Hand-over from the visit to the rack switch maker

They need a hot-swap mains power supply for a rack network switch: 12 V DC out, two per switch, either able to carry it alone. A failed unit is changed from the aisle, without tools, while its partner carries the load. They expect 50,000 a year, and we need a factory cost of about €45.

**Electrical**
- 450 W at 12 V within 5%, at least 90% efficient at 230 V.
- Mains 100 to 240 V, working down to 90 V, through an IEC 60320 C14 inlet at the aisle end, with a status lamp beside it.
- IEC 62368-1, with at least 5 mm creepage from mains to output.

**Their bay, which is fixed (mm)**
- 86.7 wide, 40.3 high, 197.5 from front edge to rear stop.
- Behind the stop is a card-edge socket, 2 x 25 contacts at 2.54 pitch, slot 66.04 long. It is centred on the width, 6 above the floor, and takes a 1.6 card reaching 10.5 past the stop.
- A key hangs 2.8 from the roof, 13 to 21.8 from the left wall, and reaches 5 ahead of the stop.
- The left wall has a latch slot 18 high, centred 19 above the floor. It runs from 190.8 to 176.8 ahead of the stop.

**Use**
- Nothing may stand more than 35 mm into the aisle.
- Mass at most 1.0 kg, for one-handed swaps.
- The socket can take 70 N to mate or part. A 70 N tug must not defeat the latch.
- Release by thumb, 15 N at most.
- The mains cord must come out before the unit can.
- The case must be earthed before any contact mates.
- Air enters at the aisle and leaves at the socket end. Intake is up to 40 °C, and the air may warm by 20 °C at most. Their colour for this direction is blue, on whatever the hand pulls.

The designer's answer:

**What the bay leaves me**

I rate the supply at 495 W, 41 A, a tenth above the need. At 93% efficiency it makes 495/0.93 − 495 = 37 W of heat at 230 V. At 90 V the bridge and boost switch lose about 10 W more. These 48 W alone would warm air at 2.1 l/s by 48/(1.13 × 1005 × 0.0021) = 20 °C, right at the limit. The chokes lose 4 W at 230 V. At 90 V the current is 2.8 times as high, so they lose up to 4 × 2.8² = 31 W, 27 W more, and the fan itself adds 8 W. I therefore cool for 48 + 27 + 8 = 83 W. With the intake at 40 °C, air at 4 l/s then warms by 83/(1.13 × 1005 × 0.004) = 18 °C.

That calls for a fan with real pressure, and a 40 x 28 unit rated at 450 Pa is the obvious one. The tightest place is at the bulk capacitor, where about 9 cm² stay free and the air runs at 4.4 m/s. I allow ten times its dynamic pressure for guard, turns and grille: 10 × 1.13 × 4.4²/2 = 110 Pa. On a straight line down to its free flow of 11.3 l/s, the fan gives 450 × (1 − 4/11.3) = 290 Pa. Half of that would still do, should its curve dip there. Below 180 V mains the supervisor runs the fan at full speed.

It cannot sit at the rear, because the card edge leaves there 6 mm above the floor and the fan needs the full height. At the front it still doesn't fit between two sheets: 40 + 2 × 0.8 = 41.6 mm in a 40.3 mm bay. So I cut floor and cover away around it and let its frame lie flush with both. The case is 40 high and 86.4 wide.

The front must also hold inlet, latch, lamp and handle. With the C14 lying flat, its 31.4 mm flange would leave under 7 mm for lamp and legend, even with the fan pushed hard right. Standing upright, the flange takes 23.8 mm, and a strip about 12 mm wide remains. The handle gets no width of its own. It is a loop set diagonally over the fan, under two of the fan's screws, and costs a little air.

**Turning mains into 41 A**

Ordinary output diodes would lose 37.5 A × 0.5 V = 19 W of the 50 W that 90% efficiency allows. I use transistors as rectifiers, behind a boost stage and a resonant half bridge. Further transistors block reverse current, so a failed unit cannot drag down its partner.

The board sits 5.2 mm above the case's underside, which puts the card at the socket's height. That leaves 4 mm over the floor's insulation for surface parts and about 32 mm above the board. The 25 x 40 bulk capacitor therefore lies down, and the boost choke and heat sink stop at 30 mm. The controllers go on a card 73 x 30 that stands along the left wall. Both boards have an 8 mm band without copper between mains and output.

The bridge, boost diode and three transistors share one sink. At 90 V it carries 24 W. With about 190 cm² at 35 W/m²K it runs 24/(0.019 × 35) = 36 °C above the air. Under the board, the 41 A parts press on a 50 x 17 thermal pad that leads their heat into the floor.

**A case without inserts**

At 50,000 a year and €45, I stamp base and cover from 0.8 mm galvanised steel in progressive dies. All ten M3 threads in the case are collars drawn from the sheet, which saves half a million pressed-in nuts a year. The case weighs about 340 g. At 1.2 mm it would gain 170 g and take the 800 g unit to 970 g, too close to the limit.

The front panel bends up from the floor. Five tabs cut from the floor and stepped up carry the board. If they share the socket's 70 N, each takes 14 N at 4.4 mm from its riser, a twist of 3 × 14 × 4.4/(5.4 × 0.8²) = 53 MPa.

The handle's pull is harder on the sheet. The panel is mostly hole around the fan and would not bear 70 N alone. The fan's frame, clamped behind it, spreads the load, and a plain collar on the panel's side flange sits in a hole in the right wall. I expect the collar to take half: 35/(3.2 × 0.7) = 16 MPa in bearing. I estimate about 90 MPa in the panel.

**Latch, cord and earth**

A pivoted latch with a coil spring needs several pieces and a pin. One strip of hardened 420 stainless, 16 x 1, does the same and suits the cost. It is riveted inside the left wall, with a tooth folded from each edge. The teeth stand 3 mm out, square in front and ramped behind.

With the thumb at the paddle's middle, 84 mm from the front rivet, the teeth 57 mm from it move 57² × (3 × 84 − 57)/(6 × 200,000 × 1.33) = 0.4 mm per newton. They need 3 mm plus 1.3 mm of preload, so 11 N. At the paddle's inner end it is 13 N. The strip then meets the side of the inlet's flange after 5 mm of travel, which takes any harder press. At the rivet hole the stress is 13 × 84/(13.4 × 1²/6) = 490 MPa. Annealed 420 would take a set, hence the hardening.

A tug pushes the strip endwise towards its rivets. Even unsupported it would buckle only at π² × 200,000 × 1.33/(4 × 57²) = 200 N.

The paddle stands beside the inlet. A fitted plug's side is about 3 mm from it, and release needs nearly 6 mm of travel there, so a plug whose grip is as wide as the inlet's recess has to come out first. A slimmer grip would let the paddle through. A horn therefore runs back from the paddle to 1.4 mm ahead of the inlet's flange, where the plug's body leaves the recess that it fills. The horn is 2 mm from the plug's side and moves 1.4 times as far as the teeth, so they draw back only 2/1.4 = 1.4 mm of their 3 and stay in the slot. Once the plug is out, the horn swings across the empty recess.

For earthing, three thin spring fingers stand 1.25 mm out of a window in the cover and rub on the bay's roof. They touch with 39 mm still to go, and the card enters its socket only in the last 10.5 mm. Inside, the inlet's earth wire goes to its own M4 stud, welded to the floor.

**Other pieces**

- The handle is die-cast zinc, powder coated blue.
- The paddle and its horn are PC-ABS, moulded over the strip in one shot, with a slide in the mould behind the horn.
- The finger guard is welded wire, held under the fan screws.
- A polycarbonate tray under the board and a sheet under the cover insulate the earthed case. Both are 0.4 mm film, cut on steel-rule dies.
- The sink is sawn from an extrusion.
- Both boards are four-layer FR4, with gold-plated contacts on the card edge.
- Inlet, fan, lamp, screws, wound parts and electronics are bought.

**Building it**

1. Weld the stud. Lower the tray over the seats and slide it 9 mm forward under them. Lay the pad, snap in the inlet, rivet on the latch with its paddle.
2. Screw the power devices to the sink, then solder sink, control card and large parts to the board.
3. Screw the board down. Stick on the status and hub labels, clamp the earth lug, fit the lamp and connect the wires.
4. Drop in the fan and plug it in. Fit guard and handle with its four screws.
5. Weld the spring to the cover, add the top film, lower the cover and drive five countersunk screws.
6. Test, then add the rating and warning labels.

**Check against the brief**

- Bay: met at the drawn sizes, not yet shown with tolerances. What enters it is 86.4 wide, 40.1 high over the labels and 197.5 long to the stop. The card is 65.7 wide and reaches 10.5 past the stop. The key has a notch 9.4 wide and 5.4 deep. The tooth faces stop 0.3 mm behind the slot's front edge. The height has only 0.2 mm to spare, and the fan can shift 0.2 mm on its screws, so it must be held flush while they are driven. The tolerances of the fan's frame and of the bent sheet have still to be added up against this 0.2 mm, and against the 0.3 mm in width, before the dies are ordered.
- Aisle: met, 30.5 mm at the handle.
- C14 inlet, lamp, air direction and blue handle: met.
- Mass: met, about 0.8 kg.
- Thumb force: to be tested. It is 11 to 13 N by calculation, but it grows with the cube of the strip's thickness, and a strip 5% thicker would need up to 15 N.
- Tool-free swap and earth first: met, with 28 mm of lead.
- Creepage: met on the boards, 8 mm. IEC 62368-1 is to be tested on the whole unit.
- 450 W within 5% and 90% efficiency: to be tested.
- Mains range: not yet met at 90 V by calculation, where the boost choke is the weak spot. If its 3 W were all lost in the copper, they would grow to 3 × 2.8² = 24 W, and its 30 cm² or so would run 24/(0.003 × 35) = 230 °C above the air, far too hot. The core's share does not grow like that, but even if it were half, the rise would be (1.5 × 2.8² + 1.5)/(0.003 × 35) = 126 °C. The choke therefore needs thicker wire or a larger core, with its loss at 90 V worked out anew, and its temperature must be measured at 90 V and full load before release.
- Air: to be tested. By calculation it warms by 18 °C at 90 V, with the chokes' loss counted. That depends on the fan delivering 4 l/s through a crowded case, and on the switch behind the socket letting it out freely. Full speed costs noise and fan power.
- 70 N on handle and latch: to be tested. The panel relies on the fan's frame, and the wall collar has 0.2 mm of play before it helps.
- Cord first: to be tested with their cords. By calculation the horn keeps the latch shut even beside a slim grip. A grip over 20 mm wide would rub on the horn.
- Cost: not costed. The drawn collars, the single sheet thickness and the one-piece latch serve it.

The supervisor's firmware is still to be written. Over-voltage, current and heat protection do not depend on it.

design.py (build123d, millimetres) builds the pieces and their assembly, and ends with product, the parts list, where each made piece names the folder of its shop programs. Its other words: bodies: what moves as one, the first standing still; joins: how the copies of a body hold; joints: a tree, each at 0 in the pose drawn; stops: copies that meet at the end of a range; cables: drawn only; order: each copy with the way it comes from, and how far; show: about six seconds of the product at work; stands: false if it is held, hung or bolted down; mounted: what a wall, door or bench holds; part_of: the larger machine; limbs: a latch, tab or flap that bends as part of its piece; yearly: how many are made in a year; spec: the ratings, loads, sizes and flows of such a product; tools: tool points with their payload. Part 1 of 2:

FILE: design.py
"""Hot-swap 1U power supply, 495 W. Case pieces have their origin at the base's lower left front corner."""
from math import acos, atan, cos, degrees, radians, sin, sqrt, tan

from build123d import *


# Case
WIDTH, LENGTH, HEIGHT = 86.4, 197.5, 40
T = 0.8  # sheet, and the inside radius of its bends
BEND = 2 * T  # outside radius
RELIEF = BEND + T / 2  # cuts beside a flange end here
FIT = 0.1  # between a wall and the flange inside it
WALL_TOP, MID = HEIGHT - T, HEIGHT / 2
M3, M3_CLEAR, COLLAR_H = 3, 3.4, 1  # drawn and tapped collars
SINK_D, SINK_CONE = 5.4, 120  # countersinks
SIDE_SCREW_Y, SIDE_SCREW_Z, TOP_SCREW = (41.5, 188.5), 32.5, (32.2, 5.5)
FLANGE_Y, FLANGE_Z = (34.5, 192.5), 27.5  # the cover's side flanges
KEY_Y, KEY_W, KEY_Z = 136, 9.4, (28.5, 34.5)  # the cover's tabs in the walls
NOTCH_W, NOTCH_Z = 16, 32.5
NICK_W = 6.4  # in the right wall's front edge
TIE, TIE_D = (7, 30), 2.4  # a collar ties the front panel to the right wall; the fan's frame brings it half the handle's pull
BAY_KEY_X, BAY_KEY_DEPTH = (12.6, 22), 5.4
VENT, VENT_PITCH, VENT_COUNT, GRILLE_Z = 4.8, 6, (13, 4), 8.8  # rear grille
TAB_X, SIDE_FLANGE_Z = 9.4, (4, 36)  # the left wall's tabs and the panel's right flange
PANEL_TOP_DEPTH = 10.5  # the panel's flange under the cover

# Fan 40 x 40 x 28, holes 32 apart; it lies flush with the case above and below
FAN, FAN_DEPTH, FAN_PITCH, FAN_X, FAN_PLAY = 40, 28, 32, 62.4, 0.4
FAN_LEFT, FAN_RIGHT, FAN_REAR = FAN_X - FAN / 2, FAN_X + FAN / 2, T + FAN_DEPTH
FAN_CORNER = FAN_PITCH / sqrt(2)  # from the fan's middle to a screw
FAN_HOLE, FAN_SCREW, FAN_SCREW_L, FAN_HEAD, FAN_CLEAR = 3.5, 4, 16, 6.2, 4.4  # the screws form their thread in the frame's holes
AIR_W, AIR_H, AIR_CHAMFER, HUB_D, SPOKE = 39.6, 37.6, 11, 20, 2.4
WASHER_D, WASHER_T = 8, 0.5

# Finger guard
WIRE, RING_R, LEG_R, EYE_R, KINK_R = 1.2, (8.2, 14.9), 6, (FAN_CLEAR + 1) / 2, 1.25
CRANK_ANGLE, CRANK_RUN, EYE_ANGLE, NECK_RUN = 60, 1.5, 280, 0.3
CRANK_RISE = 2 * KINK_R * (1 - cos(radians(CRANK_ANGLE))) + CRANK_RUN * sin(radians(CRANK_ANGLE))
LEG_LEVEL = WASHER_T + WIRE / 2 + CRANK_RISE  # ahead of the panel

# Handle
REACH, GRIP_W, GRIP_T, GRIP_R, HANDLE_BEND = 30.5, 8, 5.8, 2.2, 10
LEG_FOOT, LEG_TOP = 20.5, 18.2  # half spans
POCKET_D, POCKET_RIM = 2 * EYE_R + WIRE + 0.4, 0.7  # round the guard's eye
FOOT, FOOT_H, SCALLOP_D, DRAFT = POCKET_D + 2 * POCKET_RIM, 4.4, 8.4, 2

# IEC 60320 C14 inlet: recess 24.25 x 16.3, pins 2 x 4, 14 apart, earth 4 off and 3 longer
INLET_X, INLET_FLANGE, INLET_BODY, RECESS = 18.6, (23.8, 31.4, 3.6), (20, 27.4, 15.4), (16.3, 24.25, 17)
PIN, PIN_PITCH, EARTH_OFFSET, EARTH_LEAD, TERMINAL_Y = (4, 2, 12), 14, 4, 3, 23
FRAME_W = 1.6  # the panel closes round the inlet, behind its flange
LED_AT, LED_HOLE, BEZEL_D = (36.2, 32.4), 4.5, 5.8
LED_SEAT, LED_TAIL, LED_PITCH = 3.8, 7.8, 2.5  # behind the panel's face

# Latch
LATCH_T, LATCH_W, LATCH_Z, LATCH_PLAY, LATCH_R = 1, 16, 19, 0.5, 1.5
LATCH_END, RIVET_Y, RIVET_D = 77, (64, 72), 2.5
KINK_Y, KINK_RISE, PRELOAD = (53, 57), 1.1, 1.5  # the kink presses the strip on the wall
LEAN = degrees(atan(KINK_RISE / (KINK_Y[0] - RELIEF)))
TOOTH_Y, TOOTH_LAND, TOOTH_OUT, TOOTH_RELIEF = (7, 19), 2.5, 3, 1.5  # a tooth on each edge: square in front, a ramp behind
NOSE_L, NOSE_ANGLE = 3, 30  # the ramp runs on round the tooth's bend and ends inside the wall, so that the bay's edge meets no step
JOG_Y, JOG_ANGLE, TONGUE_W, TONGUE_Y = -6.8, 85, 15, -28
PADDLE_X, PADDLE_Y, PADDLE_H, PADDLE_T, PIP_PITCH = 5.8, (-29.4, -10), 17.4, 3.2, 2.2
HORN_X, HORN_Y, HORN_H = (PADDLE_X, 8.6), (-12, -5), 12  # on the paddle; a fitted plug blocks it at the recess's mouth, whatever its grip
LATCH_SWING = 5

# Earthing spring and its window; it is drawn free, and the bay's roof presses it down by about 1
WINDOW_X, WINDOW_Y, WINDOW_W = 25.4, (34, 44.4), 15.4
SPRING_T, FINGER_W, FINGER_PITCH, BOW_R, BOW_ANGLE = 0.1, 4.4, 4.9, 4.5, 33
SPRING_FOOT, SPRING_TOE = 9, 3  # the toes slide between the cover and its liner

# Labels and liners
LABEL_T, LINER_T = 0.1, 0.4
RATING_LABEL, RATING_Y, HOT_LABEL_AT, HOT_LABEL_R = (72, 87), 144.5, (26, 16.8), 9.6
LEGEND_X, LEGEND_Z, HUB_LABEL_D = (30.8, 41.4), (3.8, 36.2), 16
LINER_Y, LINER_INSET, LINER_R, LINER_SLIDE, TOP_LINER_Y = (33, 196), 2, 0.8, 9, (14, 190)
UPSTAND_Z, UPSTAND_Y = (9, 37.5), ((80, 176), (46, 176))  # low past the latch and the screws; left and right

# Board, on seats bent up from the floor
SEAT_W, SEAT_Y, SEAT_NOTCH = 5.4, (38.5, 192.2), 3.5  # each at a corner leaves a notch in the foot of its wall
SEAT_Z, SEAT_INSET, SEAT_ARM, SEAT_TIP, MID_SEAT = 5.2, 7.7, 4.4, 2.8, (50, 95.5)
SEATS = [(x, y) for y in SEAT_Y for x in (SEAT_INSET, WIDTH - SEAT_INSET)] + [MID_SEAT]
BOARD_X, BOARD_Y, BOARD_T, BOARD_HOLE = (3, WIDTH - 3), (31, 196.3), 1.6, 3.5
CARD_W, CARD_END = 65.7, 208  # for a card-edge socket of 2 x 25 at 2.54 pitch, whose slot is 66.04 long
PAD_X, PAD_Y, PAD_T = (30, 80), (167, 184), 4.5  # leads the heat of rectifiers, shunts and ORing transistors into the floor
BOARD_TOP = SEAT_Z + BOARD_T
LEAD_OUT, LEAD_PLAY = BOARD_T + 1.5, 0.3

# Protective earth: a stud welded to the floor
STUD_AT, M4, STUD_L, STUD_FLANGE, NUT = (34, 22), 4, 8, (5.5, 0.8), (7, 3.2)
LOCK = 6.4, 11, 1  # a toothed washer round the stud's flange bites into floor and lug; as pressed
LUG_D, LUG_T, LUG_L, LUG_TURN, LUG_Z = 9.5, 0.8, 12, 30, T + LOCK[2]

# Control card: it stands on the main board, against the bodies of two angled headers; heights are above the main board
CONTROL_X, CONTROL_Y, CONTROL_H, HEADER_X, HEADER_Z, HEADER_T = 4.5, (99, 172), 30, 8.5, 4.5, 1.5
BARRIER = (148, 156)  # no copper between the mains side and the output side of both boards

# Heat sink and the large parts on the board
SINK_X, SINK_Y, SPINE, FIN_L, FIN_T, FIN_PITCH, FINS = 68, (48, 131), 4.5, 9.5, 1.2, 4.8, 7
EAVES, EAVE_L = 2, 8  # the top fins also reach out over the transistors
SINK_SCREW_Z = 3.5 * FIN_PITCH + FIN_T / 2  # between two fins
SINK_SCREWS = {"D1": 62, "Q1": 82, "D2": 94, "Q2": 110.5, "Q3": 123.5}
SINK_PINS = [(SINK_X + SPINE / 2, y) for y in (SINK_Y[0] + 3, 88, SINK_Y[1] - 3)]
SINK_PIN_D, SINK_PIN_DEPTH, TAB_T, BRIDGE_T = 2, 5, 2.7, 3.5
LEADS = {  # diameter, then each lead from the part's origin, in the order of its pins
    "Fuse": (0.8, [(0, -12.7), (0, 12.7)]),
    "Filter choke": (1, [(-4, 7.5), (4, 7.5), (-4, -7.5), (4, -7.5)]),
    "Bridge": (1.2, [(-4.2, 5.08 * k) for k in (1.5, 0.5, -0.5, -1.5)]),
    "Boost choke": (1, [(-5, 0), (5, 0)]),
    "MOSFET": (0.8, [(-3.8, 2.54), (-7.4, 0), (-3.8, -2.54)]),
    "Boost diode": (0.8, [(-3.8, 2.54), (-3.8, -2.54)]),
    "Bulk capacitor": (1, [(0, -5), (0, 5)]),
    "Transformer": (1.8, [(x, -14) for x in (5, -5)] + [(x, 14) for x in (-14, -10, -4, 0, 4, 10, 14)]),
    "Standby transformer": (0.7, [(x, -6) for x in (-7, -2, 3, 7)] + [(x, 6) for x in (-4, 4)]),
    "Primary header": (0.6, [(0, 2 * k) for k in range(18) if k not in (5, 6, 9, 10)]),  # pins pulled beside the high side's pair
    "Secondary header": (0.6, [(0, 2 * k) for k in range(7)])}
PARTS = {  # reference: piece, x, y
    "F1": ("Fuse", 8.5, 59.5), "L1": ("Filter choke", 28.5, 44.5), "L2": ("Filter choke", 51.5, 44.5), "L3": ("Boost choke", 49.5, 73.5),
    **{reference: (piece, SINK_X, y) for (reference, y), piece in zip(SINK_SCREWS.items(), ("Bridge", "MOSFET", "Boost diode", "MOSFET", "MOSFET"))},
    "C6": ("Bulk capacitor", 55.5, 115.5), "T1": ("Transformer", 63, 150), "T2": ("Standby transformer", 31.7, 152),
    "J5": ("Primary header", HEADER_X, 101), "J6": ("Secondary header", HEADER_X, 158)}
MAINS_PADS, LED_PADS, LED_WIRE, FAN_PLUG, PLUG_H = [(8.5, 78), (15.5, 78)], [(4.8, 186), (7.3, 186)], 0.6, (7, 178), 6

PLANES = {"X": Plane.YZ, "Y": Plane.ZX, "Z": Plane.XY}
FACE = Plane.XZ  # the front panel: x across, y up, z ahead
LOW = (Align.CENTER, Align.CENTER, Align.MIN)


def block(x, y, z, mode=Mode.ADD):
    """A box between two x, two y and two z."""
    with Locations((min(x), min(y), min(z))):
        Box(*(abs(b - a) for a, b in (x, y, z)), align=Align.MIN, mode=mode)


def around(middle, size):
    return middle - size / 2, middle + size / 2


def strip(axis, span, points, t=T, r=T):
    """Sheet bent along the middle line through points, which lie on the next two axes; r is the inside radius, or one a bend."""
    points = [Vector(p) for p in points]
    ways = [(b - a).normalized() for a, b in zip(points, points[1:])]
    with BuildPart() as sheet:
        with BuildSketch(PLANES[axis].offset(min(span))):
            with BuildLine():
                rims = []
                for side in t / 2, -t / 2:
                    aside = [Vector(-way.Y, way.X) * side for way in ways]
                    at = points[0] + aside[0]
                    rims.append((at, points[-1] + aside[-1]))
                    for k, corner in enumerate(points[1:-1]):
                        setback = ((r[k] if isinstance(r, tuple) else r) + t / 2) * tan(radians(ways[k].get_angle(ways[k + 1]) / 2))
                        start = corner - ways[k] * setback + aside[k]
                        Line(at, start)
                        at = corner + ways[k + 1] * setback + aside[k + 1]
                        TangentArc(start, at, tangent=ways[k])
                    Line(at, rims[-1][1])
                for ends in zip(*rims):
                    Line(ends)
            make_face()
        extrude(amount=abs(span[1] - span[0]), dir=PLANES[axis].z_dir)
    return sheet.part


def collar(at, way, d=M3, h=COLLAR_H):
    """A collar drawn out of the sheet's face at this point."""
    with Locations(Plane(at, z_dir=way)):
        Cylinder((d + T) / 2, h, align=LOW)
        with Locations((0, 0, -T)):
            Cylinder(d / 2, h + T, align=LOW, mode=Mode.SUBTRACT)


def countersink(at, way, d=SINK_D, hole=M3_CLEAR):
    with Locations(Plane(at, z_dir=way)):
        CounterSinkHole(hole / 2, d / 2, T, SINK_CONE)


def sides():
    """Each wall's outside face, and the way out of it."""
    return (0, -1), (WIDTH, 1)


def seat_way(x):
    """Each seat points to its nearer wall."""
    return 1 if x > WIDTH / 2 else -1


def seat(x, y):
    """A tab cut from the floor and stepped up, with a tapped collar."""
    way = seat_way(x)
    riser = x - way * SEAT_ARM
    block((riser - way * (RELIEF - T / 2), x + way * SEAT_INSET), around(y, SEAT_W + 2), (0, SEAT_NOTCH), Mode.SUBTRACT)
    path = [(T / 2, riser - way * 3), (T / 2, riser), (SEAT_Z - T / 2, riser), (SEAT_Z - T / 2, x + way * SEAT_TIP)]
    add(strip("Y", around(y, SEAT_W), path))
    collar((x, y, SEAT_Z - T), (0, 0, -1))


def make_base():
    floor_end, flange_x = FAN_LEFT - 1, WIDTH - T - FIT
    opening = around(LATCH_Z, LATCH_W + 2 * LATCH_PLAY)
    cut_out = INLET_BODY[0] + 0.2, INLET_BODY[1] + 0.2
    frame_x, frame_z = INLET_X - cut_out[0] / 2 - FRAME_W, MID + cut_out[1] / 2 + FRAME_W
    with BuildPart() as base:
        add(strip("Y", (T, LENGTH), [(WALL_TOP, T / 2), (T / 2, T / 2), (T / 2, WIDTH - T / 2), (WALL_TOP, WIDTH - T / 2)]))
        block((0, floor_end), (0, RELIEF), (0, HEIGHT), Mode.SUBTRACT)
        block((floor_end, FAN_RIGHT + FAN_PLAY), (0, FAN_REAR + T), (0, T), Mode.SUBTRACT)
        # Lip beside the fan
        block((FAN_RIGHT, WIDTH), (0, FAN_REAR + T), (HEIGHT - RELIEF, HEIGHT), Mode.SUBTRACT)
        add(strip("Y", (T + 0.2, FAN_REAR), [(MID, WIDTH - T / 2), (HEIGHT - T / 2, WIDTH - T / 2), (HEIGHT - T / 2, FAN_RIGHT + FAN_PLAY)]))
        # Front panel, bent up from the floor
        add(strip("X", (BEND + T, floor_end), [(4, T / 2), (T / 2, T / 2), (T / 2, BEND + T)]))
        with BuildSketch(FACE):
            with Locations((FAN_X, MID)):
                RectangleRounded(FAN - 0.8, FAN, 1)
            with Locations((TAB_X + 0.3, RELIEF)):
                Rectangle(flange_x - RELIEF - TAB_X - 0.3, WALL_TOP - 2 * RELIEF, align=Align.MIN)
            with Locations((FAN_X, MID)):
                Rectangle(flange_x - RELIEF - FAN_X, MID - 0.4, align=Align.MIN)
            with Locations((frame_x, RELIEF)):
                Rectangle(INLET_X - frame_x, frame_z - RELIEF, align=Align.MIN)
        extrude(amount=-T)
        add(strip("X", (TAB_X + 0.3, floor_end), [(T / 2, MID), (T / 2, WALL_TOP - T / 2), (PANEL_TOP_DEPTH, WALL_TOP - T / 2)]))
        add(strip("Z", SIDE_FLANGE_Z, [(FAN_RIGHT, T / 2), (flange_x - T / 2, T / 2), (flange_x - T / 2, TIE[0] + 4)]))
        for span, end in ((BEND + T + 0.3, opening[0]), frame_x - 0.3), ((opening[1], WALL_TOP), frame_x - 0.3), ((frame_z + 0.3, WALL_TOP), TAB_X):
            add(strip("Z", span, [(T / 2, 4), (T / 2, T / 2), (end, T / 2)]))
        with BuildSketch(FACE):
            with Locations((FAN_X, MID)):
                Rectangle(AIR_W, AIR_H)
            chamfer(vertices(), AIR_CHAMFER)
            with Locations((FAN_X, MID)):
                Circle(HUB_D / 2, mode=Mode.SUBTRACT)
                for angle in 45, -45:
                    Rectangle(2 * FAN, SPOKE, rotation=angle, mode=Mode.SUBTRACT)
            fillet(vertices(), 1)
            with Locations((FAN_X, MID)), GridLocations(FAN_PITCH, FAN_PITCH, 2, 2):
                Circle(FAN_CLEAR / 2)
            with Locations((INLET_X, MID)):
                RectangleRounded(*cut_out, 0.5)
            with Locations(LED_AT):
                Circle(LED_HOLE / 2)
        extrude(amount=-T, mode=Mode.SUBTRACT)
        collar((*TOP_SCREW, WALL_TOP - T), (0, 0, -1))
        # Walls
        for x, out in sides():
            wall = (x, x - out * T)
            block(wall, around(KEY_Y - 1.5, NOTCH_W), (NOTCH_Z, HEIGHT), Mode.SUBTRACT)
            block(wall, around(KEY_Y, KEY_W + 1), (KEY_Z[0] - 0.3, HEIGHT), Mode.SUBTRACT)
            for y in SIDE_SCREW_Y:
                countersink((x, y, SIDE_SCREW_Z), (out, 0, 0))
        with Locations(Plane((WIDTH, *TIE), z_dir=(1, 0, 0))):
            Hole((TIE_D + T) / 2 + 0.2, T)
        collar((flange_x, *TIE), (1, 0, 0), TIE_D, T)
        block((WIDTH - T, WIDTH), (0, 2 * T), around(MID, NICK_W), Mode.SUBTRACT)
        for z in around(LATCH_Z, LATCH_W - LATCH_T - LATCH_R):
            block((0, T), (TOOTH_Y[0] - 1, TOOTH_Y[1] + 1), around(z, LATCH_T + LATCH_R + 2 * LATCH_PLAY), Mode.SUBTRACT)
        for y in RIVET_Y:
            countersink((0, y, LATCH_Z), (-1, 0, 0), RIVET_D + 2, RIVET_D + 0.1)
        for at in SEATS:
            seat(*at)
    return base.part


def make_cover():
    top, step = HEIGHT - T / 2, T + FIT
    with BuildPart() as cover:
        for y in (T, FLANGE_Y[0] - 1), (FLANGE_Y[1] + 1, LENGTH - RELIEF):  # these ears rest on the right wall
            block((WIDTH / 2, WIDTH), y, (WALL_TOP, HEIGHT))
        block(around(WIDTH / 2, WIDTH - 2 * (step + RELIEF)), (T, LENGTH - RELIEF), (WALL_TOP, HEIGHT))
        block((FAN_LEFT - FAN_PLAY, WIDTH), (0, FAN_REAR + T), (WALL_TOP, HEIGHT), Mode.SUBTRACT)
        block(around(WINDOW_X, WINDOW_W), WINDOW_Y, (WALL_TOP, HEIGHT), Mode.SUBTRACT)
        countersink((*TOP_SCREW, HEIGHT), (0, 0, 1))
        for x, out in sides():
            face, middle = x - out * step, x - out * (step + T / 2)
            add(strip("Y", FLANGE_Y if out > 0 else (BEND, LENGTH - RELIEF), [(top, x - out * 6), (top, middle), (FLANGE_Z, middle)]))
            for y in SIDE_SCREW_Y:
                collar((face - out * T, y, SIDE_SCREW_Z), (-out, 0, 0))
            block((face, face - out * T), around(KEY_Y, KEY_W + 2), (0, KEY_Z[1] + 0.8), Mode.SUBTRACT)
            joggle = [(KEY_Z[1] + 1.5, 0), (KEY_Z[1], 0), (KEY_Z[1] - step / tan(radians(30)), step), (KEY_Z[0], step)]
            add(strip("Y", around(KEY_Y, KEY_W), [(z, middle + out * rise) for z, rise in joggle]))
        # Rear grille
        add(strip("X", around(WIDTH / 2, WIDTH - 2 * (step + RELIEF)), [(LENGTH - 6, top), (LENGTH - T / 2, top), (LENGTH - T / 2, GRILLE_Z)]))
        block(BAY_KEY_X, (LENGTH - BAY_KEY_DEPTH, LENGTH), (HEIGHT - 3, HEIGHT), Mode.SUBTRACT)
        with BuildSketch(Plane.XZ.offset(-LENGTH)):
            with Locations((WIDTH / 2, GRILLE_Z + 1.4 + VENT_COUNT[1] * VENT_PITCH / 2)), GridLocations(VENT_PITCH, VENT_PITCH, *VENT_COUNT):
                RectangleRounded(VENT, VENT, 0.5)
        extrude(amount=T, mode=Mode.SUBTRACT)
    return cover.part


def latch_line():
    """The strip's middle line, from its root to the tip of its tongue."""
    x = T + LATCH_T / 2
    jog = x + tan(radians(LEAN)) * (JOG_Y - RELIEF)
    return [(x, LATCH_END), (x, KINK_Y[1]), (x + KINK_RISE, KINK_Y[0]), (jog, JOG_Y),
            (PADDLE_X, JOG_Y - (PADDLE_X - jog) / tan(radians(JOG_ANGLE))), (PADDLE_X, TONGUE_Y)]


def latch_teeth():
    """A channel whose two flanges are the teeth; its web lies on x = 0."""
    (y0, y1), edge = TOOTH_Y, (LATCH_W - LATCH_T) / 2
    root, tip = -LATCH_T / 2 - LATCH_R, -TOOTH_OUT - T - LATCH_T / 2 - tan(radians(LEAN)) * (y0 - RELIEF)
    with BuildPart() as teeth:
        add(strip("Y", TOOTH_Y, [(-edge, tip), (-edge, 0), (edge, 0), (edge, tip)], LATCH_T, LATCH_R))
        with BuildSketch():
            Polygon((tip, y0 + TOOTH_LAND), (root, y1 - NOSE_L), (root, y1), (tip, y1), align=None)
        extrude(amount=LATCH_W, both=True, mode=Mode.SUBTRACT)
        for way in 1, -1:  # the cut stays square to the strip
            for y, angle in (y1 - NOSE_L, 0), (y1, NOSE_ANGLE):
                with BuildSketch(Plane((root, y, way * (edge + root)), x_dir=(0, 0, way), z_dir=(0, way, 0))):
                    Rectangle(2 * LATCH_R + LATCH_T, LATCH_R + LATCH_T, align=(Align.MIN, Align.MAX), rotation=angle)
            loft(mode=Mode.SUBTRACT)
    return teeth.part

def make_latch():
    arm = Pos(T + LATCH_T / 2, RELIEF, LATCH_Z) * Rot(0, 0, -LEAN) * Pos(0, -RELIEF)
    web = LATCH_W - 2 * (LATCH_T + LATCH_R) - LATCH_T
    with BuildPart() as latch:
        add(strip("Z", around(LATCH_Z, LATCH_W), latch_line(), LATCH_T, LATCH_R))
        with Locations([arm * Pos(0, sum(TOOTH_Y) / 2, z) for z in around(0, web + LATCH_W)]):
            Box(2 * LATCH_T, TOOTH_Y[1] - TOOTH_Y[0] + 2 * TOOTH_RELIEF, LATCH_W, mode=Mode.SUBTRACT)
        add(arm * latch_teeth())
        with BuildSketch(Plane.YZ):
            with Locations((PADDLE_Y[1] - 1.5, LATCH_Z)), GridLocations(1, TONGUE_W + LATCH_W, 1, 2):
                Rectangle(-TONGUE_Y, LATCH_W, align=(Align.MAX, Align.CENTER))
            with Locations([(y, LATCH_Z) for y in RIVET_Y]):
                Circle(RIVET_D / 2 + 0.05)
            with Locations((sum(PADDLE_Y) / 2, LATCH_Z)), GridLocations(6, 1, 2, 1):  # the paddle keys through these
                Circle(0.8)
        extrude(amount=2 * PADDLE_X, mode=Mode.SUBTRACT)
    return latch.part

def make_paddle():
    middle = Plane((PADDLE_X, sum(PADDLE_Y) / 2, LATCH_Z), x_dir=(0, 1, 0), z_dir=(1, 0, 0))
    with BuildPart() as paddle:
        with BuildSketch(middle):
            RectangleRounded(PADDLE_Y[1] - PADDLE_Y[0], PADDLE_H, 1)
        extrude(amount=PADDLE_T / 2, both=True, taper=3)
        fillet([e for k in (0, -1) for e in faces().sort_by(Axis.X)[k].edges()], 0.4)
        for side in 1, -1:  # grip pips
            with Locations(middle.offset(side * PADDLE_T / 2).rotated((0, 0, 90 - 90 * side))), HexLocations(PIP_PITCH / 2, 8, 6):
                Cone(0.6, 0.3, 0.2, align=LOW)
        block(HORN_X, HORN_Y, around(LATCH_Z, HORN_H))
        add(make_latch(), mode=Mode.SUBTRACT)
    return paddle.part


def make_spring():
    z, rise = WALL_TOP - SPRING_T / 2, tan(radians(BOW_ANGLE))
    y0, y1 = WINDOW_Y[0] + 0.2, WINDOW_Y[1] - 1.2  # the bow lengthens by 1 when it is pressed
    line = [(y0 - SPRING_FOOT, z), (y0, z), ((y0 + y1) / 2, z + rise * (y1 - y0) / 2), (y1, z), (y1 + SPRING_TOE, z)]
    with BuildPart() as spring:
        add(strip("X", around(WINDOW_X, 2 * FINGER_PITCH + FINGER_W), line, SPRING_T, (5 * SPRING_T, BOW_R, 5 * SPRING_T)))
        for x in around(WINDOW_X, FINGER_PITCH):
            block(around(x, FINGER_PITCH - FINGER_W), (y0 - 4, y1 + SPRING_TOE), (MID, 2 * HEIGHT), Mode.SUBTRACT)
    return spring.part


def handle_feet():
    return [Plane((way * FAN_CORNER, 0, 0), x_dir=(way, 0, 0), z_dir=(0, 1, 0)) for way in (1, -1)]


def foot_pocket():
    """Room under a foot for the guard's eye and leg, and the screw's hole."""
    depth = CRANK_RISE + WIRE - 0.3
    with BuildPart() as pocket:
        Cone(POCKET_D / 2 + 0.03, POCKET_D / 2, WIRE, align=LOW)
        Cone(FAN_CLEAR / 2 + 0.1, FAN_CLEAR / 2, FOOT_H, align=LOW)
        with BuildSketch():
            with Locations((-7.5, 0)):
                Rectangle(4.5, 3, align=(Align.MIN, Align.CENTER))
        extrude(amount=depth, taper=8)
    return pocket.part


def scallop():
    """The way of a screw and its driver, down the outside of a leg."""
    with BuildPart() as way:
        with Locations(((SCALLOP_D - FAN_HEAD) / 2 - 0.3, 0, FOOT_H)):
            Cone(SCALLOP_D / 2, SCALLOP_D / 2 + 0.5, REACH, align=LOW)
    return way.part


def make_handle():
    """Lies along x, with its feet on y = 0."""
    top = REACH - WASHER_T - GRIP_T / 2
    with BuildPart() as handle:
        with BuildLine() as path:
            FilletPolyline((-LEG_FOOT, -1), (-LEG_TOP, top), (LEG_TOP, top), (LEG_FOOT, -1), radius=HANDLE_BEND)
        with BuildSketch(Plane(path.wire() @ 0, x_dir=(0, 0, 1), z_dir=path.wire() % 0)):
            edge = GRIP_T / 2 - GRIP_W / 2 * tan(radians(DRAFT))
            Polygon((0, -GRIP_T / 2), (GRIP_W / 2, -edge), (GRIP_W / 2, edge), (0, GRIP_T / 2), (-GRIP_W / 2, edge), (-GRIP_W / 2, -edge), align=None)
            fillet([v for v in vertices() if abs(v.X) > 1], GRIP_R)
        sweep(path=path.wire())
        split(bisect_by=Plane.ZX)
        with BuildSketch(*handle_feet()):
            RectangleRounded(FOOT, FOOT, 2.5, rotation=45)
        extrude(amount=FOOT_H)
        with Locations(handle_feet()):
            add([foot_pocket(), scallop()], mode=Mode.SUBTRACT)
    return handle.part


def guard_leg_moves():
    """From the V's middle to one eye: the turn about the wire, a bend's angle and radius, and the straight after it."""
    neck = acos(KINK_R / (KINK_R + EYE_R))
    crank = 2 * KINK_R * sin(radians(CRANK_ANGLE)) + CRANK_RUN * cos(radians(CRANK_ANGLE))
    run = FAN_CORNER - (KINK_R + EYE_R) * sin(neck) - NECK_RUN - crank - LEG_R
    return [(0, 45, LEG_R, run), (-90, CRANK_ANGLE, KINK_R, CRANK_RUN), (180, CRANK_ANGLE, KINK_R, NECK_RUN),
            (90, degrees(neck), KINK_R, 0), (180, EYE_ANGLE, EYE_R, 0)]


def guard_leg_path():
    """The middle line of half a leg, and its end: the point, the way ahead and the way it bends."""
    at, ahead, toward = Vector(0, LEG_R * (sqrt(2) - 1)), Vector(1, 0), Vector(0, 1)
    with BuildLine() as path:
        for turn, angle, radius, feed in guard_leg_moves():
            toward = toward.rotate(Axis((0, 0, 0), ahead), turn)
            pivot = Axis((0, 0, 0), ahead.cross(toward))
            arc = [at + (toward - toward.rotate(pivot, a)) * radius for a in (0, angle / 2, angle)]
            ThreePointArc(arc)
            ahead, toward = ahead.rotate(pivot, angle), toward.rotate(pivot, angle)
            at = arc[2] + ahead * feed
            if feed:
                Line(arc[2], at)
    return path.wire(), at, ahead, toward


def make_guard_leg():
    """A V of wire with a cranked eye at each end; the V lies in z = 0."""
    with BuildPart() as leg:
        with BuildSketch(Plane.YZ):
            with Locations((LEG_R * (sqrt(2) - 1), 0)):
                Circle(WIRE / 2)
        sweep(path=guard_leg_path()[0])
        mirror(about=Plane.YZ)
    return leg.part


def make_guard_ring(radius):
    with BuildPart() as ring:
        Torus(radius, WIRE / 2)
    return ring.part


def film(sketch, t=LABEL_T):
    with BuildPart() as piece:
        add(sketch)
        extrude(amount=t)
    return piece.part


def make_rating_label():
    with BuildSketch() as label:
        RectangleRounded(*RATING_LABEL, 2)
    return film(label.sketch)


def make_hot_label():
    with BuildSketch() as label:
        RegularPolygon(HOT_LABEL_R, 3, rotation=90)
        fillet(vertices(), 0.8)
    return film(label.sketch)


def make_hub_label():
    with BuildSketch() as label:
        Circle(HUB_LABEL_D / 2)
    return film(label.sketch)


def make_legend():
    with BuildSketch() as label:
        with Locations((LEGEND_X[0], LEGEND_Z[0])):
            RectangleRounded(LEGEND_X[1] - LEGEND_X[0], LEGEND_Z[1] - LEGEND_Z[0], 0.5, align=Align.MIN)
        with Locations(LED_AT):
            Circle(LED_HOLE / 2, mode=Mode.SUBTRACT)
    return film(label.sketch)


def make_top_liner():
    """Lies under the cover and closes the spring's window."""
    with BuildSketch() as liner:
        with Locations((WIDTH / 2, sum(TOP_LINER_Y) / 2)):
            Rectangle(WIDTH - 6, TOP_LINER_Y[1] - TOP_LINER_Y[0])
        with Locations((FAN_X, 0)):
            Rectangle(FAN + 4, 2 * (FAN_REAR + 2), mode=Mode.SUBTRACT)
        fillet(vertices(), 2)
    return film(liner.sketch, LINER_T)


def make_liner():
    """A tray round the board. It is lowered over the seats by its keyholes and slid forward under them, where it closes the floor."""
    floor, left, right = T + LINER_T / 2, *around(WIDTH / 2, WIDTH - 2 * LINER_INSET - LINER_T)
    with BuildPart() as liner:
        add(strip("Y", LINER_Y, [(UPSTAND_Z[1], left), (floor, left), (floor, right), (UPSTAND_Z[1], right)], LINER_T, LINER_R))
        for x, span in zip((left, right), UPSTAND_Y):
            for y in zip(LINER_Y, span):
                block(around(x, 1), y, UPSTAND_Z, Mode.SUBTRACT)
        for x, y in SEATS:
            way = seat_way(x)
            root, (front, rear) = x - way * (SEAT_ARM + 2), around(y, SEAT_W + 1)
            block((root, root + 3 * way), (front - LINER_SLIDE, rear + 1), (0, MID), Mode.SUBTRACT)
            block((root, x + way * (SEAT_TIP + 0.2)), (front - LINER_SLIDE, rear - LINER_SLIDE), (0, MID), Mode.SUBTRACT)
        block((PAD_X[0] - 0.5, PAD_X[1] + 0.5), (PAD_Y[0] - 0.5, PAD_Y[1] + 0.5), (0, MID), Mode.SUBTRACT)
    return liner.part


def board_outline():
    (x0, x1), (y0, y1), (left, right) = BOARD_X, BOARD_Y, around(WIDTH / 2, CARD_W)
    with BuildSketch() as outline:
        Polygon((x0, y0), (x1, y0), (x1, y1), (right, y1), (right, CARD_END), (left, CARD_END), (left, y1), (x0, y1), align=None)
        fillet(vertices(), 1)
    return outline.sketch


def lead_places(reference):
    piece, x, y = PARTS[reference]
    return [(x + u, y + v) for u, v in LEADS[piece][1]]


def make_board():
    with BuildPart() as board:
        with BuildSketch():
            add(board_outline())
            with Locations(SEATS):
                Circle(BOARD_HOLE / 2, mode=Mode.SUBTRACT)
            with Locations(SINK_PINS):
                Circle((SINK_PIN_D + LEAD_PLAY) / 2, mode=Mode.SUBTRACT)
            with Locations(MAINS_PADS):
                Circle(0.8, mode=Mode.SUBTRACT)
            with Locations(LED_PADS):
                Circle((LED_WIRE + LEAD_PLAY) / 2, mode=Mode.SUBTRACT)
            for reference, (piece, _, _) in PARTS.items():
                with Locations(lead_places(reference)):
                    Circle((LEADS[piece][0] + LEAD_PLAY) / 2, mode=Mode.SUBTRACT)
        extrude(amount=BOARD_T)
    return board.part


def control_outline():
    """x runs along the case, y up from the main board."""
    with BuildSketch() as outline:
        with Locations((CONTROL_Y[0], 0)):
            RectangleRounded(CONTROL_Y[1] - CONTROL_Y[0], CONTROL_H, 1, align=Align.MIN)
    return outline.sketch


def make_control_card():
    with BuildPart() as card:
        with BuildSketch():
            add(control_outline())
            with Locations([(y, HEADER_Z) for _, y in lead_places("J5") + lead_places("J6")]):
                Circle((LEADS["Primary header"][0] + LEAD_PLAY) / 2, mode=Mode.SUBTRACT)
        extrude(amount=BOARD_T)
    return card.part


def sink_section():
    """A comb: x from the face that carries the transistors, y up from the board."""
    with BuildSketch() as section:
        Rectangle(SPINE, (FINS - 1) * FIN_PITCH + FIN_T, align=Align.MIN)
        with Locations([(0, k * FIN_PITCH) for k in range(FINS)]):
            Rectangle(SPINE + FIN_L, FIN_T, align=Align.MIN)
        with Locations([(-EAVE_L, k * FIN_PITCH) for k in range(FINS - EAVES, FINS)]):
            Rectangle(EAVE_L, FIN_T, align=Align.MIN)
        fillet(vertices(), 0.5)
    return section.sketch


def make_sink():
    y0, y1 = SINK_Y
    with BuildPart() as sink:
        with BuildSketch(Plane.XZ.offset(-y0)):
            add(sink_section())
        extrude(amount=y0 - y1)
        with Locations([Plane((0, y, SINK_SCREW_Z), z_dir=(-1, 0, 0)) for y in SINK_SCREWS.values()]):
            Hole(M3 / 2, SPINE)
        with Locations([Plane((SPINE / 2, y, 0), z_dir=(0, 0, -1)) for _, y in SINK_PINS]):
            Hole(SINK_PIN_D / 2, SINK_PIN_DEPTH + 1)
    return sink.part


# Bought parts


def pan_screw(d, length, head_d, head_h, tip=None):
    with BuildPart() as screw:
        with BuildSketch(Plane.XZ):
            tip = tip or (d / 2 - 0.35, 0.35)
            Polygon((0, -length), (tip[0], -length), (d / 2, tip[1] - length), (d / 2, 0), (head_d / 2, 0), (head_d / 2, head_h), (0, head_h), align=None)
            fillet(vertices().group_by(Axis.Y)[-1].sort_by(Axis.X)[-1], head_h / 2)
        revolve(axis=Axis.Z)
        cross(head_h)
    return screw.part


def cross(top):
    with BuildSketch(Plane.XY.offset(top)) as recess:
        Rectangle(3, 0.8)
        Rectangle(0.8, 3)
    extrude(recess.sketch, amount=-1.1, taper=12, mode=Mode.SUBTRACT)


def cone_depth(d, hole):
    return (d - hole) / 2 / tan(radians(SINK_CONE / 2))


def make_flat_screw():
    with BuildPart() as screw:
        with BuildSketch(Plane.XZ):
            Polygon((0, -4), (1.2, -4), (M3 / 2, -3.7), (M3 / 2, -cone_depth(SINK_D, M3)), (SINK_D / 2, 0), (0, 0), align=None)
        revolve(axis=Axis.Z)
        cross(0)
    return screw.part


def make_rivet():
    grip, r = T + LATCH_T, RIVET_D / 2
    with BuildPart() as rivet:
        with BuildSketch(Plane.XZ):
            Polygon((0, -grip - 1), (1.5 * r, -grip - 1), (1.5 * r, -grip), (r, -grip), (r, -cone_depth(RIVET_D + 2, RIVET_D)), (r + 1, 0), (0, 0), align=None)
        revolve(axis=Axis.Z)
    return rivet.part


def make_washer(bore, d, t):
    with BuildPart() as washer:
        Cylinder(d / 2, t, align=LOW)
        Hole(bore / 2)
    return washer.part


def make_pad():
    with BuildPart() as pad:
        block(PAD_X, PAD_Y, (0, PAD_T))
    return pad.part


def make_stud():
    with BuildPart() as stud:
        Cylinder(M4 / 2, STUD_L, align=LOW)
        chamfer(edges().sort_by(Axis.Z)[-1], 0.4)
        Cylinder(STUD_FLANGE[0] / 2, STUD_FLANGE[1], align=LOW)
    return stud.part


def make_nut():
    with BuildPart() as nut:
        with BuildSketch():
            RegularPolygon(NUT[0] / 2, 6, major_radius=False)
        extrude(amount=NUT[1])
        Hole(M4 / 2)
    return nut.part


def make_lug():
    with BuildPart() as lug:
        Cylinder(LUG_D / 2, LUG_T, align=LOW)
        block((2.5 - LUG_L, 0), (-1.5, 1.5), (0, LUG_T))
        with Locations((2.5 - LUG_L, 0, 1.7)):
            Cylinder(1.7, 5, rotation=(0, 90, 0))
        Hole(M4 / 2 + 0.15)
    return lug.part


def make_fan_frame():
    """The intake face lies on z = 0, the frame below it."""
    with BuildPart() as frame:
        with BuildSketch():
            RectangleRounded(FAN, FAN, (FAN - FAN_PITCH) / 2)
        extrude(amount=-FAN_DEPTH)
        chamfer(edges().group_by(Axis.Z)[0], 0.5)
        with BuildSketch(Plane.XY.offset(-7)):  # pockets between the flanges
            Rectangle(FAN, FAN)
            Circle(21.4, mode=Mode.SUBTRACT)
            with GridLocations(FAN_PITCH, FAN_PITCH, 2, 2):
                Circle((FAN - FAN_PITCH) / 2 + 0.01, mode=Mode.SUBTRACT)
        extrude(amount=-17, mode=Mode.SUBTRACT)
        Hole(19)
        with GridLocations(FAN_PITCH, FAN_PITCH, 2, 2):
            Hole(FAN_HOLE / 2)
        with BuildSketch(Plane.XY.offset(-FAN_DEPTH)):  # motor seat on its vanes
            Circle(HUB_D / 2)
            with PolarLocations(14.5, 5):
                Rectangle(10, 1)
        extrude(amount=7)
        with Locations((0, 0, 7 - FAN_DEPTH)):
            Cylinder(4, 14, align=LOW)
    return frame.part


def make_fan_rotor():
    with BuildPart() as rotor:
        with BuildSketch(Plane.YZ.offset(8)):
            with Locations((0, -10.5)):
                SlotOverall(20, 1, rotation=52)
        blade = extrude(amount=11, mode=Mode.PRIVATE)
        with PolarLocations(0, 5):
            add(blade)
        Cylinder(18.4, 2 * FAN_DEPTH, mode=Mode.INTERSECT)
        with Locations((0, 0, -20)):
            Cylinder(HUB_D / 2, 18.5, align=LOW)
            Cylinder(4.05, 13.05, align=LOW, mode=Mode.SUBTRACT)
    return rotor.part


def inlet_pins():
    """Live, neutral and earth, on the inlet's face: with earth turned upward, live lies on the left."""
    return (-EARTH_OFFSET / 2, PIN_PITCH / 2), (-EARTH_OFFSET / 2, -PIN_PITCH / 2), (EARTH_OFFSET / 2, 0)


def make_inlet():
    """The panel's face lies on z = 0."""
    with BuildPart() as inlet:
        with BuildSketch():
            RectangleRounded(*INLET_FLANGE[:2], 1.2)
        extrude(amount=INLET_FLANGE[2])
        fillet(edges().group_by(Axis.Z)[-1], 0.4)
        with BuildSketch():
            RectangleRounded(*INLET_BODY[:2], 1)
        extrude(amount=-INLET_BODY[2])
        for way in 1, -1:  # snap barbs
            with BuildSketch(Plane.YZ):
                y = way * INLET_BODY[1] / 2
                Polygon((y, -T), (y + way * 0.5, -T), (y, -5), align=None)
            extrude(amount=3, both=True)
        with BuildSketch(Plane.XY.offset(INLET_FLANGE[2])):
            Rectangle(*RECESS[:2])
            chamfer(vertices().group_by(Axis.X)[-1], 4.6)
            fillet(vertices().group_by(Axis.X)[0], 2)
        extrude(amount=-RECESS[2], mode=Mode.SUBTRACT)
        with Locations(inlet_pins()):
            Box(*PIN[:2], 2 * TERMINAL_Y, mode=Mode.SUBTRACT)
    return inlet.part


def make_pin(lead=0):
    tip = INLET_FLANGE[2] - RECESS[2] + PIN[2] + lead
    with BuildPart() as pin:
        block(around(0, PIN[0]), around(0, PIN[1]), (-INLET_BODY[2], tip))
        chamfer(edges().group_by(Axis.Z)[-1], 0.6)
        block(around(0, PIN[0]), around(0, 0.8), (-TERMINAL_Y, -INLET_BODY[2]))
    return pin.part


def make_bezel():
    r, bore, back = LED_HOLE / 2 - 0.05, 1.55, -LABEL_T - T
    with BuildPart() as bezel:
        with BuildSketch(Plane.XZ):
            Polygon((bore, -2.9), (r - 0.2, -2.9), (r + 0.35, back), (r, back), (r, 0), (BEZEL_D / 2, 0), (BEZEL_D / 2 - 0.3, 0.6), (bore, 0.6), align=None)
        revolve(axis=Axis.Z)
    return bezel.part


def make_led():
    with BuildPart() as led:
        Cylinder(1.5, 5.2, align=LOW)
        fillet(edges().sort_by(Axis.Z)[-1], 1.45)
        Cylinder(1.9, 1, align=LOW)
        for x in around(0, LED_PITCH):
            block(around(x, 0.5), around(0, 0.5), (LED_SEAT - LED_TAIL, 0))
    return led.part


def make_sink_pin():
    with BuildPart() as pin:
        with Locations((0, 0, -LEAD_OUT)):
            Cylinder(SINK_PIN_D / 2, LEAD_OUT, align=LOW)
        Cylinder(SINK_PIN_D / 2 + 0.04, SINK_PIN_DEPTH, align=LOW)  # over the knurl
    return pin.part


def leads(piece, top):
    d, places = LEADS[piece]
    with Locations([(x, y, -LEAD_OUT) for x, y in places]):
        Cylinder(d / 2, LEAD_OUT + top, align=LOW)


def make_header(piece):
    (d, places), face = LEADS[piece], CONTROL_X + BOARD_T - HEADER_X
    with BuildPart() as header:
        block((face, face + HEADER_T), (-1, places[-1][1] + 1), around(HEADER_Z, 2))
        leads(piece, HEADER_Z + d)
        with Locations([Plane((d, y, HEADER_Z), z_dir=(-1, 0, 0)) for _, y in places]):
            Cylinder(0.45 * d, HEADER_X - CONTROL_X + d + 1, align=LOW)
    return header.part


def make_fuse():
    d, length, level = 5.6, 22, 3.3
    with BuildPart() as fuse:
        with Locations(Plane((0, 0, level), z_dir=(0, 1, 0))):
            Cylinder(d / 2, length)
            Cylinder(0.35, 2 * LEADS["Fuse"][1][1][1])
        leads("Fuse", level + 0.4)
    return fuse.part


def make_choke(piece, d, w):
    """A wound ring that stands on a base."""
    with BuildPart() as choke:
        with Locations((0, 0, 1 + d / 2)):
            Cylinder(d / 2, w, rotation=(0, 90, 0))
            Cylinder(d / 6, w, rotation=(0, 90, 0), mode=Mode.SUBTRACT)
        fillet(edges().filter_by(GeomType.CIRCLE), d / 8)
        Box(w, 19, 2, align=LOW)
        leads(piece, 1)
    return choke.part

def make_to220(piece):
    """Insulated TO-220; its back lies on x = 0."""
    with BuildPart() as device:
        block((-TAB_T, 0), around(0, 10.2), (SINK_SCREW_Z - 12.6, SINK_SCREW_Z + 3.3))
        block((-4.7, 0), around(0, 10.2), (SINK_SCREW_Z - 12.6, SINK_SCREW_Z - 3.5))
        with Locations(Plane((0, 0, SINK_SCREW_Z), z_dir=(1, 0, 0))):
            Hole(1.6)
        leads(piece, 5.5)
        if piece == "MOSFET":  # the drain lead is cranked forward for creepage
            block((LEADS[piece][1][1][0], -4), around(0, 0.6), (5, 5.5))
    return device.part


def make_bridge():
    with BuildPart() as bridge:
        block((-BRIDGE_T, 0), around(0, 22), (SINK_SCREW_Z - 14.5, SINK_SCREW_Z + 4))
        with Locations(Plane((0, 0, SINK_SCREW_Z), z_dir=(1, 0, 0))):
            Hole(1.8)
        leads("Bridge", 2.6)
        for x, y in LEADS["Bridge"][1]:  # cranked away from the sink for creepage
            block((x, -BRIDGE_T / 2), around(y, 1), (2, 3.1))
    return bridge.part


def make_bulk_capacitor():
    d, length, neck = 25, 40, 2.5
    with BuildPart() as capacitor:
        with Locations((-neck - length / 2, 0, d / 2)):
            Cylinder(d / 2, length, rotation=(0, 90, 0))
        fillet(edges().filter_by(GeomType.CIRCLE), 1)
        leads("Bulk capacitor", d / 2)
        for _, y in LEADS["Bulk capacitor"][1]:
            block((-neck, 0), around(y, 0.8), (d / 2 - 0.8, d / 2))
    return capacitor.part


def make_transformer(piece, width, length, height):
    """A winding on its bobbin, between two E cores that lie flat."""
    with BuildPart() as transformer:
        with Locations((0, 0, height / 2 + 1)):
            Box(width, 0.8 * length, 0.45 * height)
            Cylinder(height / 2 - 1, 0.55 * length, rotation=(90, 0, 0))
        for way in 1, -1:
            block(around(0, width), (way * 0.3 * length, way * length / 2), (0, 0.3 * height + 1))
        leads(piece, 1)
    return transformer.part


FRONT = FACE.location
FAN_AT = FRONT * Pos(FAN_X, MID)
INLET_AT = FRONT * Pos(INLET_X, MID)
ON_BOARD = Pos(0, 0, BOARD_TOP)
FAN_HOLES = [(x, y) for x in around(0, FAN_PITCH) for y in around(0, FAN_PITCH)]

def part_at(reference):
    return ON_BOARD * Pos(*PARTS[reference][1:])


if __name__ == "__main__":
    flat_screw, short_screw, long_screw = make_flat_screw(), pan_screw(M3, 5, 5.6, 2.4), pan_screw(M3, 8, 5.6, 2.4)
    fan_screw = pan_screw(FAN_SCREW, FAN_SCREW_L, FAN_HEAD, 2.2, (1.5, 1))
    rivet, leg, pin, sink_pin, mosfet = make_rivet(), make_guard_leg(), make_pin(), make_sink_pin(), make_to220("MOSFET")
    washer, choke = make_washer(4.3, WASHER_D, WASHER_T), make_choke("Filter choke", 22, 12)
    assembly = Compound(children=[
        make_base(),  # Base-1
        make_cover(),  # Cover-1
        Pos(*TOP_SCREW, HEIGHT) * flat_screw,  # Cover screw-1
        *[Pos(x, y, SIDE_SCREW_Z) * Rot(0, 90 * out, 0) * flat_screw for x, out in sides() for y in SIDE_SCREW_Y],  # Cover screw
        make_spring(),  # Earthing spring-1
        make_latch(),  # Latch-1
        make_paddle(),  # Paddle-1
        *[Pos(0, y, LATCH_Z) * Rot(0, -90, 0) * rivet for y in RIVET_Y],  # Rivet
        INLET_AT * make_inlet(),  # Inlet-1
        *[INLET_AT * Pos(*at) * pin for at in inlet_pins()[:2]],  # Mains pin
        INLET_AT * Pos(*inlet_pins()[2]) * make_pin(EARTH_LEAD),  # Earth pin-1
        Pos(*STUD_AT, T) * make_stud(),  # Earth stud-1
        Pos(*STUD_AT, T) * make_washer(*LOCK),  # Toothed washer-1
        Pos(*STUD_AT, LUG_Z) * Rot(0, 0, -LUG_TURN) * make_lug(),  # Earth lug-1
        Pos(*STUD_AT, LUG_Z + LUG_T) * make_nut(),  # Earth nut-1
        FRONT * Pos(*LED_AT, LABEL_T) * make_bezel(),  # LED holder-1
        FRONT * Pos(*LED_AT, -LED_SEAT) * make_led(),  # Status LED-1
        FAN_AT * Pos(0, 0, -T) * make_fan_frame(),  # Fan-1
        FAN_AT * Pos(0, 0, -T) * make_fan_rotor(),  # Fan rotor-1
        *[FAN_AT * Pos(*at) * washer for at in FAN_HOLES],  # Guard washer
        *[FAN_AT * Pos(0, 0, LEG_LEVEL) * Rot(0, 0, turn) * leg for turn in (0, 180)],  # Guard leg
        FAN_AT * Pos(0, 0, LEG_LEVEL - WIRE) * make_guard_ring(RING_R[0]),  # Inner ring-1
        FAN_AT * Pos(0, 0, LEG_LEVEL - WIRE) * make_guard_ring(RING_R[1]),  # Outer ring-1
        FAN_AT * Pos(0, 0, WASHER_T) * Rot(0, 0, -45) * Rot(90, 0, 0) * make_handle(),  # Handle-1
        *[FAN_AT * Pos(x, y, WASHER_T + (FOOT_H if x * y < 0 else WIRE)) * fan_screw for x, y in FAN_HOLES],  # Fan screw
        Pos(WIDTH / 2, RATING_Y, HEIGHT) * make_rating_label(),  # Rating label-1
        Pos(*HOT_LABEL_AT, HEIGHT) * make_hot_label(),  # Warning label-1
        FAN_AT * make_hub_label(),  # Hub label-1
        FRONT * make_legend(),  # Status label-1
        make_liner(),  # Liner-1
        Pos(0, 0, T) * make_pad(),  # Thermal pad-1
        Pos(0, 0, WALL_TOP - SPRING_T - LINER_T) * make_top_liner(),  # Top liner-1
        Pos(0, 0, SEAT_Z) * make_board(),  # Main board-1
        *[ON_BOARD * Pos(*at) * short_screw for at in SEATS],  # Board screw
        ON_BOARD * Pos(SINK_X, 0) * make_sink(),  # Heat sink-1
        *[ON_BOARD * Pos(*at) * sink_pin for at in SINK_PINS],  # Sink pin
        part_at("D1") * make_bridge(),  # Bridge-1
        part_at("D2") * make_to220("Boost diode"),  # Boost diode-1
        *[part_at(q) * mosfet for q in ("Q1", "Q2", "Q3")],  # MOSFET
        *[part_at(q) * Pos(-BRIDGE_T if q == "D1" else -TAB_T, 0, SINK_SCREW_Z) * Rot(0, -90, 0) * long_screw for q in SINK_SCREWS],  # Sink screw
        part_at("F1") * make_fuse(),  # Fuse-1
        *[part_at(q) * choke for q in ("L1", "L2")],  # Filter choke
        part_at("L3") * make_choke("Boost choke", 29, 15),  # Boost choke-1
        part_at("C6") * make_bulk_capacitor(),  # Bulk capacitor-1
        part_at("T1") * make_transformer("Transformer", 34, 34, 27),  # Transformer-1
        part_at("T2") * make_transformer("Standby transformer", 17, 16, 14),  # Standby transformer-1
        ON_BOARD * Plane.YZ.offset(CONTROL_X).location * make_control_card(),  # Control card-1
        part_at("J5") * make_header("Primary header"),  # Primary header-1
        part_at("J6") * make_header("Secondary header"),  # Secondary header-1
    ])


def copies(name, count):
    return [f"{name}-{k + 1}" for k in range(count)]


def made(folder, material, finish, **more):
    return {"folder": folder, "material": material, "finish": finish, **more}


def bought(name, material, finish, grams, **more):
    return {"bought": name, "material": material, "finish": finish, "grams": grams, **more}


def m3_thread(start, end):
    return [{"male": True, "d": M3, "pitch": 0.5, "from": [0, 0, -start], "to": [0, 0, -end]}]


def put(names, way, travel=45):
    return {"put": [names] if isinstance(names, str) else names, "from": way, "travel": travel}


def lead(d, colour, *through):
    return {"d": d, "finish": colour + " plastic", "through": [["case", list(at), way] for at, way in through]}


def harness(colour, start, lane, end):
    """A double-insulated wire of the fan or the lamp, run under the top liner to the board's output side."""
    run = [((x + 1.2 * lane, y, HEIGHT - 4), BACK) for x, y in ((35, 50), (13, 150))]
    return lead(1, colour, (start, BACK), *run, (end, DOWN))


UP, DOWN, AHEAD, BACK, LEFT, RIGHT = [0, 0, 1], [0, 0, -1], [0, -1, 0], [0, 1, 0], [-1, 0, 0], [1, 0, 0]
STEEL, INLET, FAN_UNIT = "galvanised steel DX51D", "IEC 60320 C14 snap-in inlet 10 A 250 V", "fan 40 x 28 12 V 8 W 24 CFM 450 Pa, four wires"
ON_SINK = ["Bridge-1", "Boost diode-1", *copies("MOSFET", 3)]
WOUND = [*copies("Filter choke", 2), "Boost choke-1", "Transformer-1", "Standby transformer-1"]
HEADERS = ["Primary header-1", "Secondary header-1"]
TERMINALS = [(INLET_X + x, TERMINAL_Y, MID + z) for x, z in inlet_pins()]
LUG_END = (STUD_AT[0] - LUG_L * cos(radians(LUG_TURN)), STUD_AT[1] + LUG_L * sin(radians(LUG_TURN)), LUG_Z + 1.7)

product = {
    "name": "Hot-swap power supply, 495 W",
    "yearly": 50000,
    "part_of": "rack network switch",
    "stands": False,
    "mounted": ["Base-1"],  # it slides in the switch's bay, where the latch's tooth holds it
    "pieces": {
        "Base": made("base", STEEL, "zinc steel"),
        "Cover": made("cover", STEEL, "zinc steel"),
        "Earthing spring": made("earthing_spring", "stainless spring steel 301", "stainless steel", flexible=True),
        "Latch": made("latch", "stainless steel 420", "stainless steel"),
        "Paddle": made("paddle", "PC-ABS V0", "black plastic"),
        "Handle": made("handle", "zinc", "#2c3f85 paint"),
        "Guard leg": made("guard_leg", "cold-heading steel C10C", "nickel"),
        "Inner ring": made("inner_ring", "cold-heading steel C10C", "nickel"),
        "Outer ring": made("outer_ring", "cold-heading steel C10C", "nickel"),
        "Rating label": made("rating_label", "PET", "white plastic"),
        "Warning label": made("warning_label", "PET", "#f2dc1e plastic"),
        "Hub label": made("hub_label", "PET", "black plastic"),
        "Status label": made("status_label", "PET", "#2c3f85 plastic"),
        "Liner": made("liner", "PC V0", "black plastic"),
        "Top liner": made("top_liner", "PC V0", "black plastic"),
        "Main board": made("main_board", "FR4", "green plastic"),
        "Control card": made("control_card", "FR4", "green plastic"),
        "Heat sink": made("heat_sink", "aluminium 6063-T6", "aluminium"),
        "Cover screw": bought("thin countersunk chassis screw M3 x 4, 120 degree head 5.4 x 0.7, thread lock", "steel", "zinc steel", 0.25,
                              threads=m3_thread(0.7, 4)),
        "Board screw": bought("pan head screw ISO 7045 M3 x 5, thread lock", "steel", "zinc steel", 0.6, threads=m3_thread(0, 5)),
        "Earth stud": bought("weld stud ISO 13918 PT M4 x 8", "stainless steel 304", "stainless steel", 0.8,
                             threads=[{"male": True, "d": M4, "pitch": 0.7, "from": [0, 0, STUD_FLANGE[1]], "to": [0, 0, STUD_L]}]),
        "Earth nut": {"bought": "ISO4032 M4"},
        "Sink screw": bought("pan head screw ISO 7045 M3 x 8, thread lock", "steel", "zinc steel", 0.8, threads=m3_thread(0, 8)),
        "Fan screw": bought("thread-forming fan screw 4 x 16, pan head 6.2", "steel", "nickel", 1.6,
                            threads=[{"male": True, "d": FAN_SCREW, "pitch": -0.7, "from": [0, 0, 0], "to": [0, 0, -FAN_SCREW_L]}]),
        "Rivet": bought("countersunk rivet 2.5 x 4", "steel", "zinc steel", 0.15, set=True),
        "Guard washer": bought("fibre washer 4.3 x 8 x 0.5", "phenolic laminate", "black plastic", 0.05),
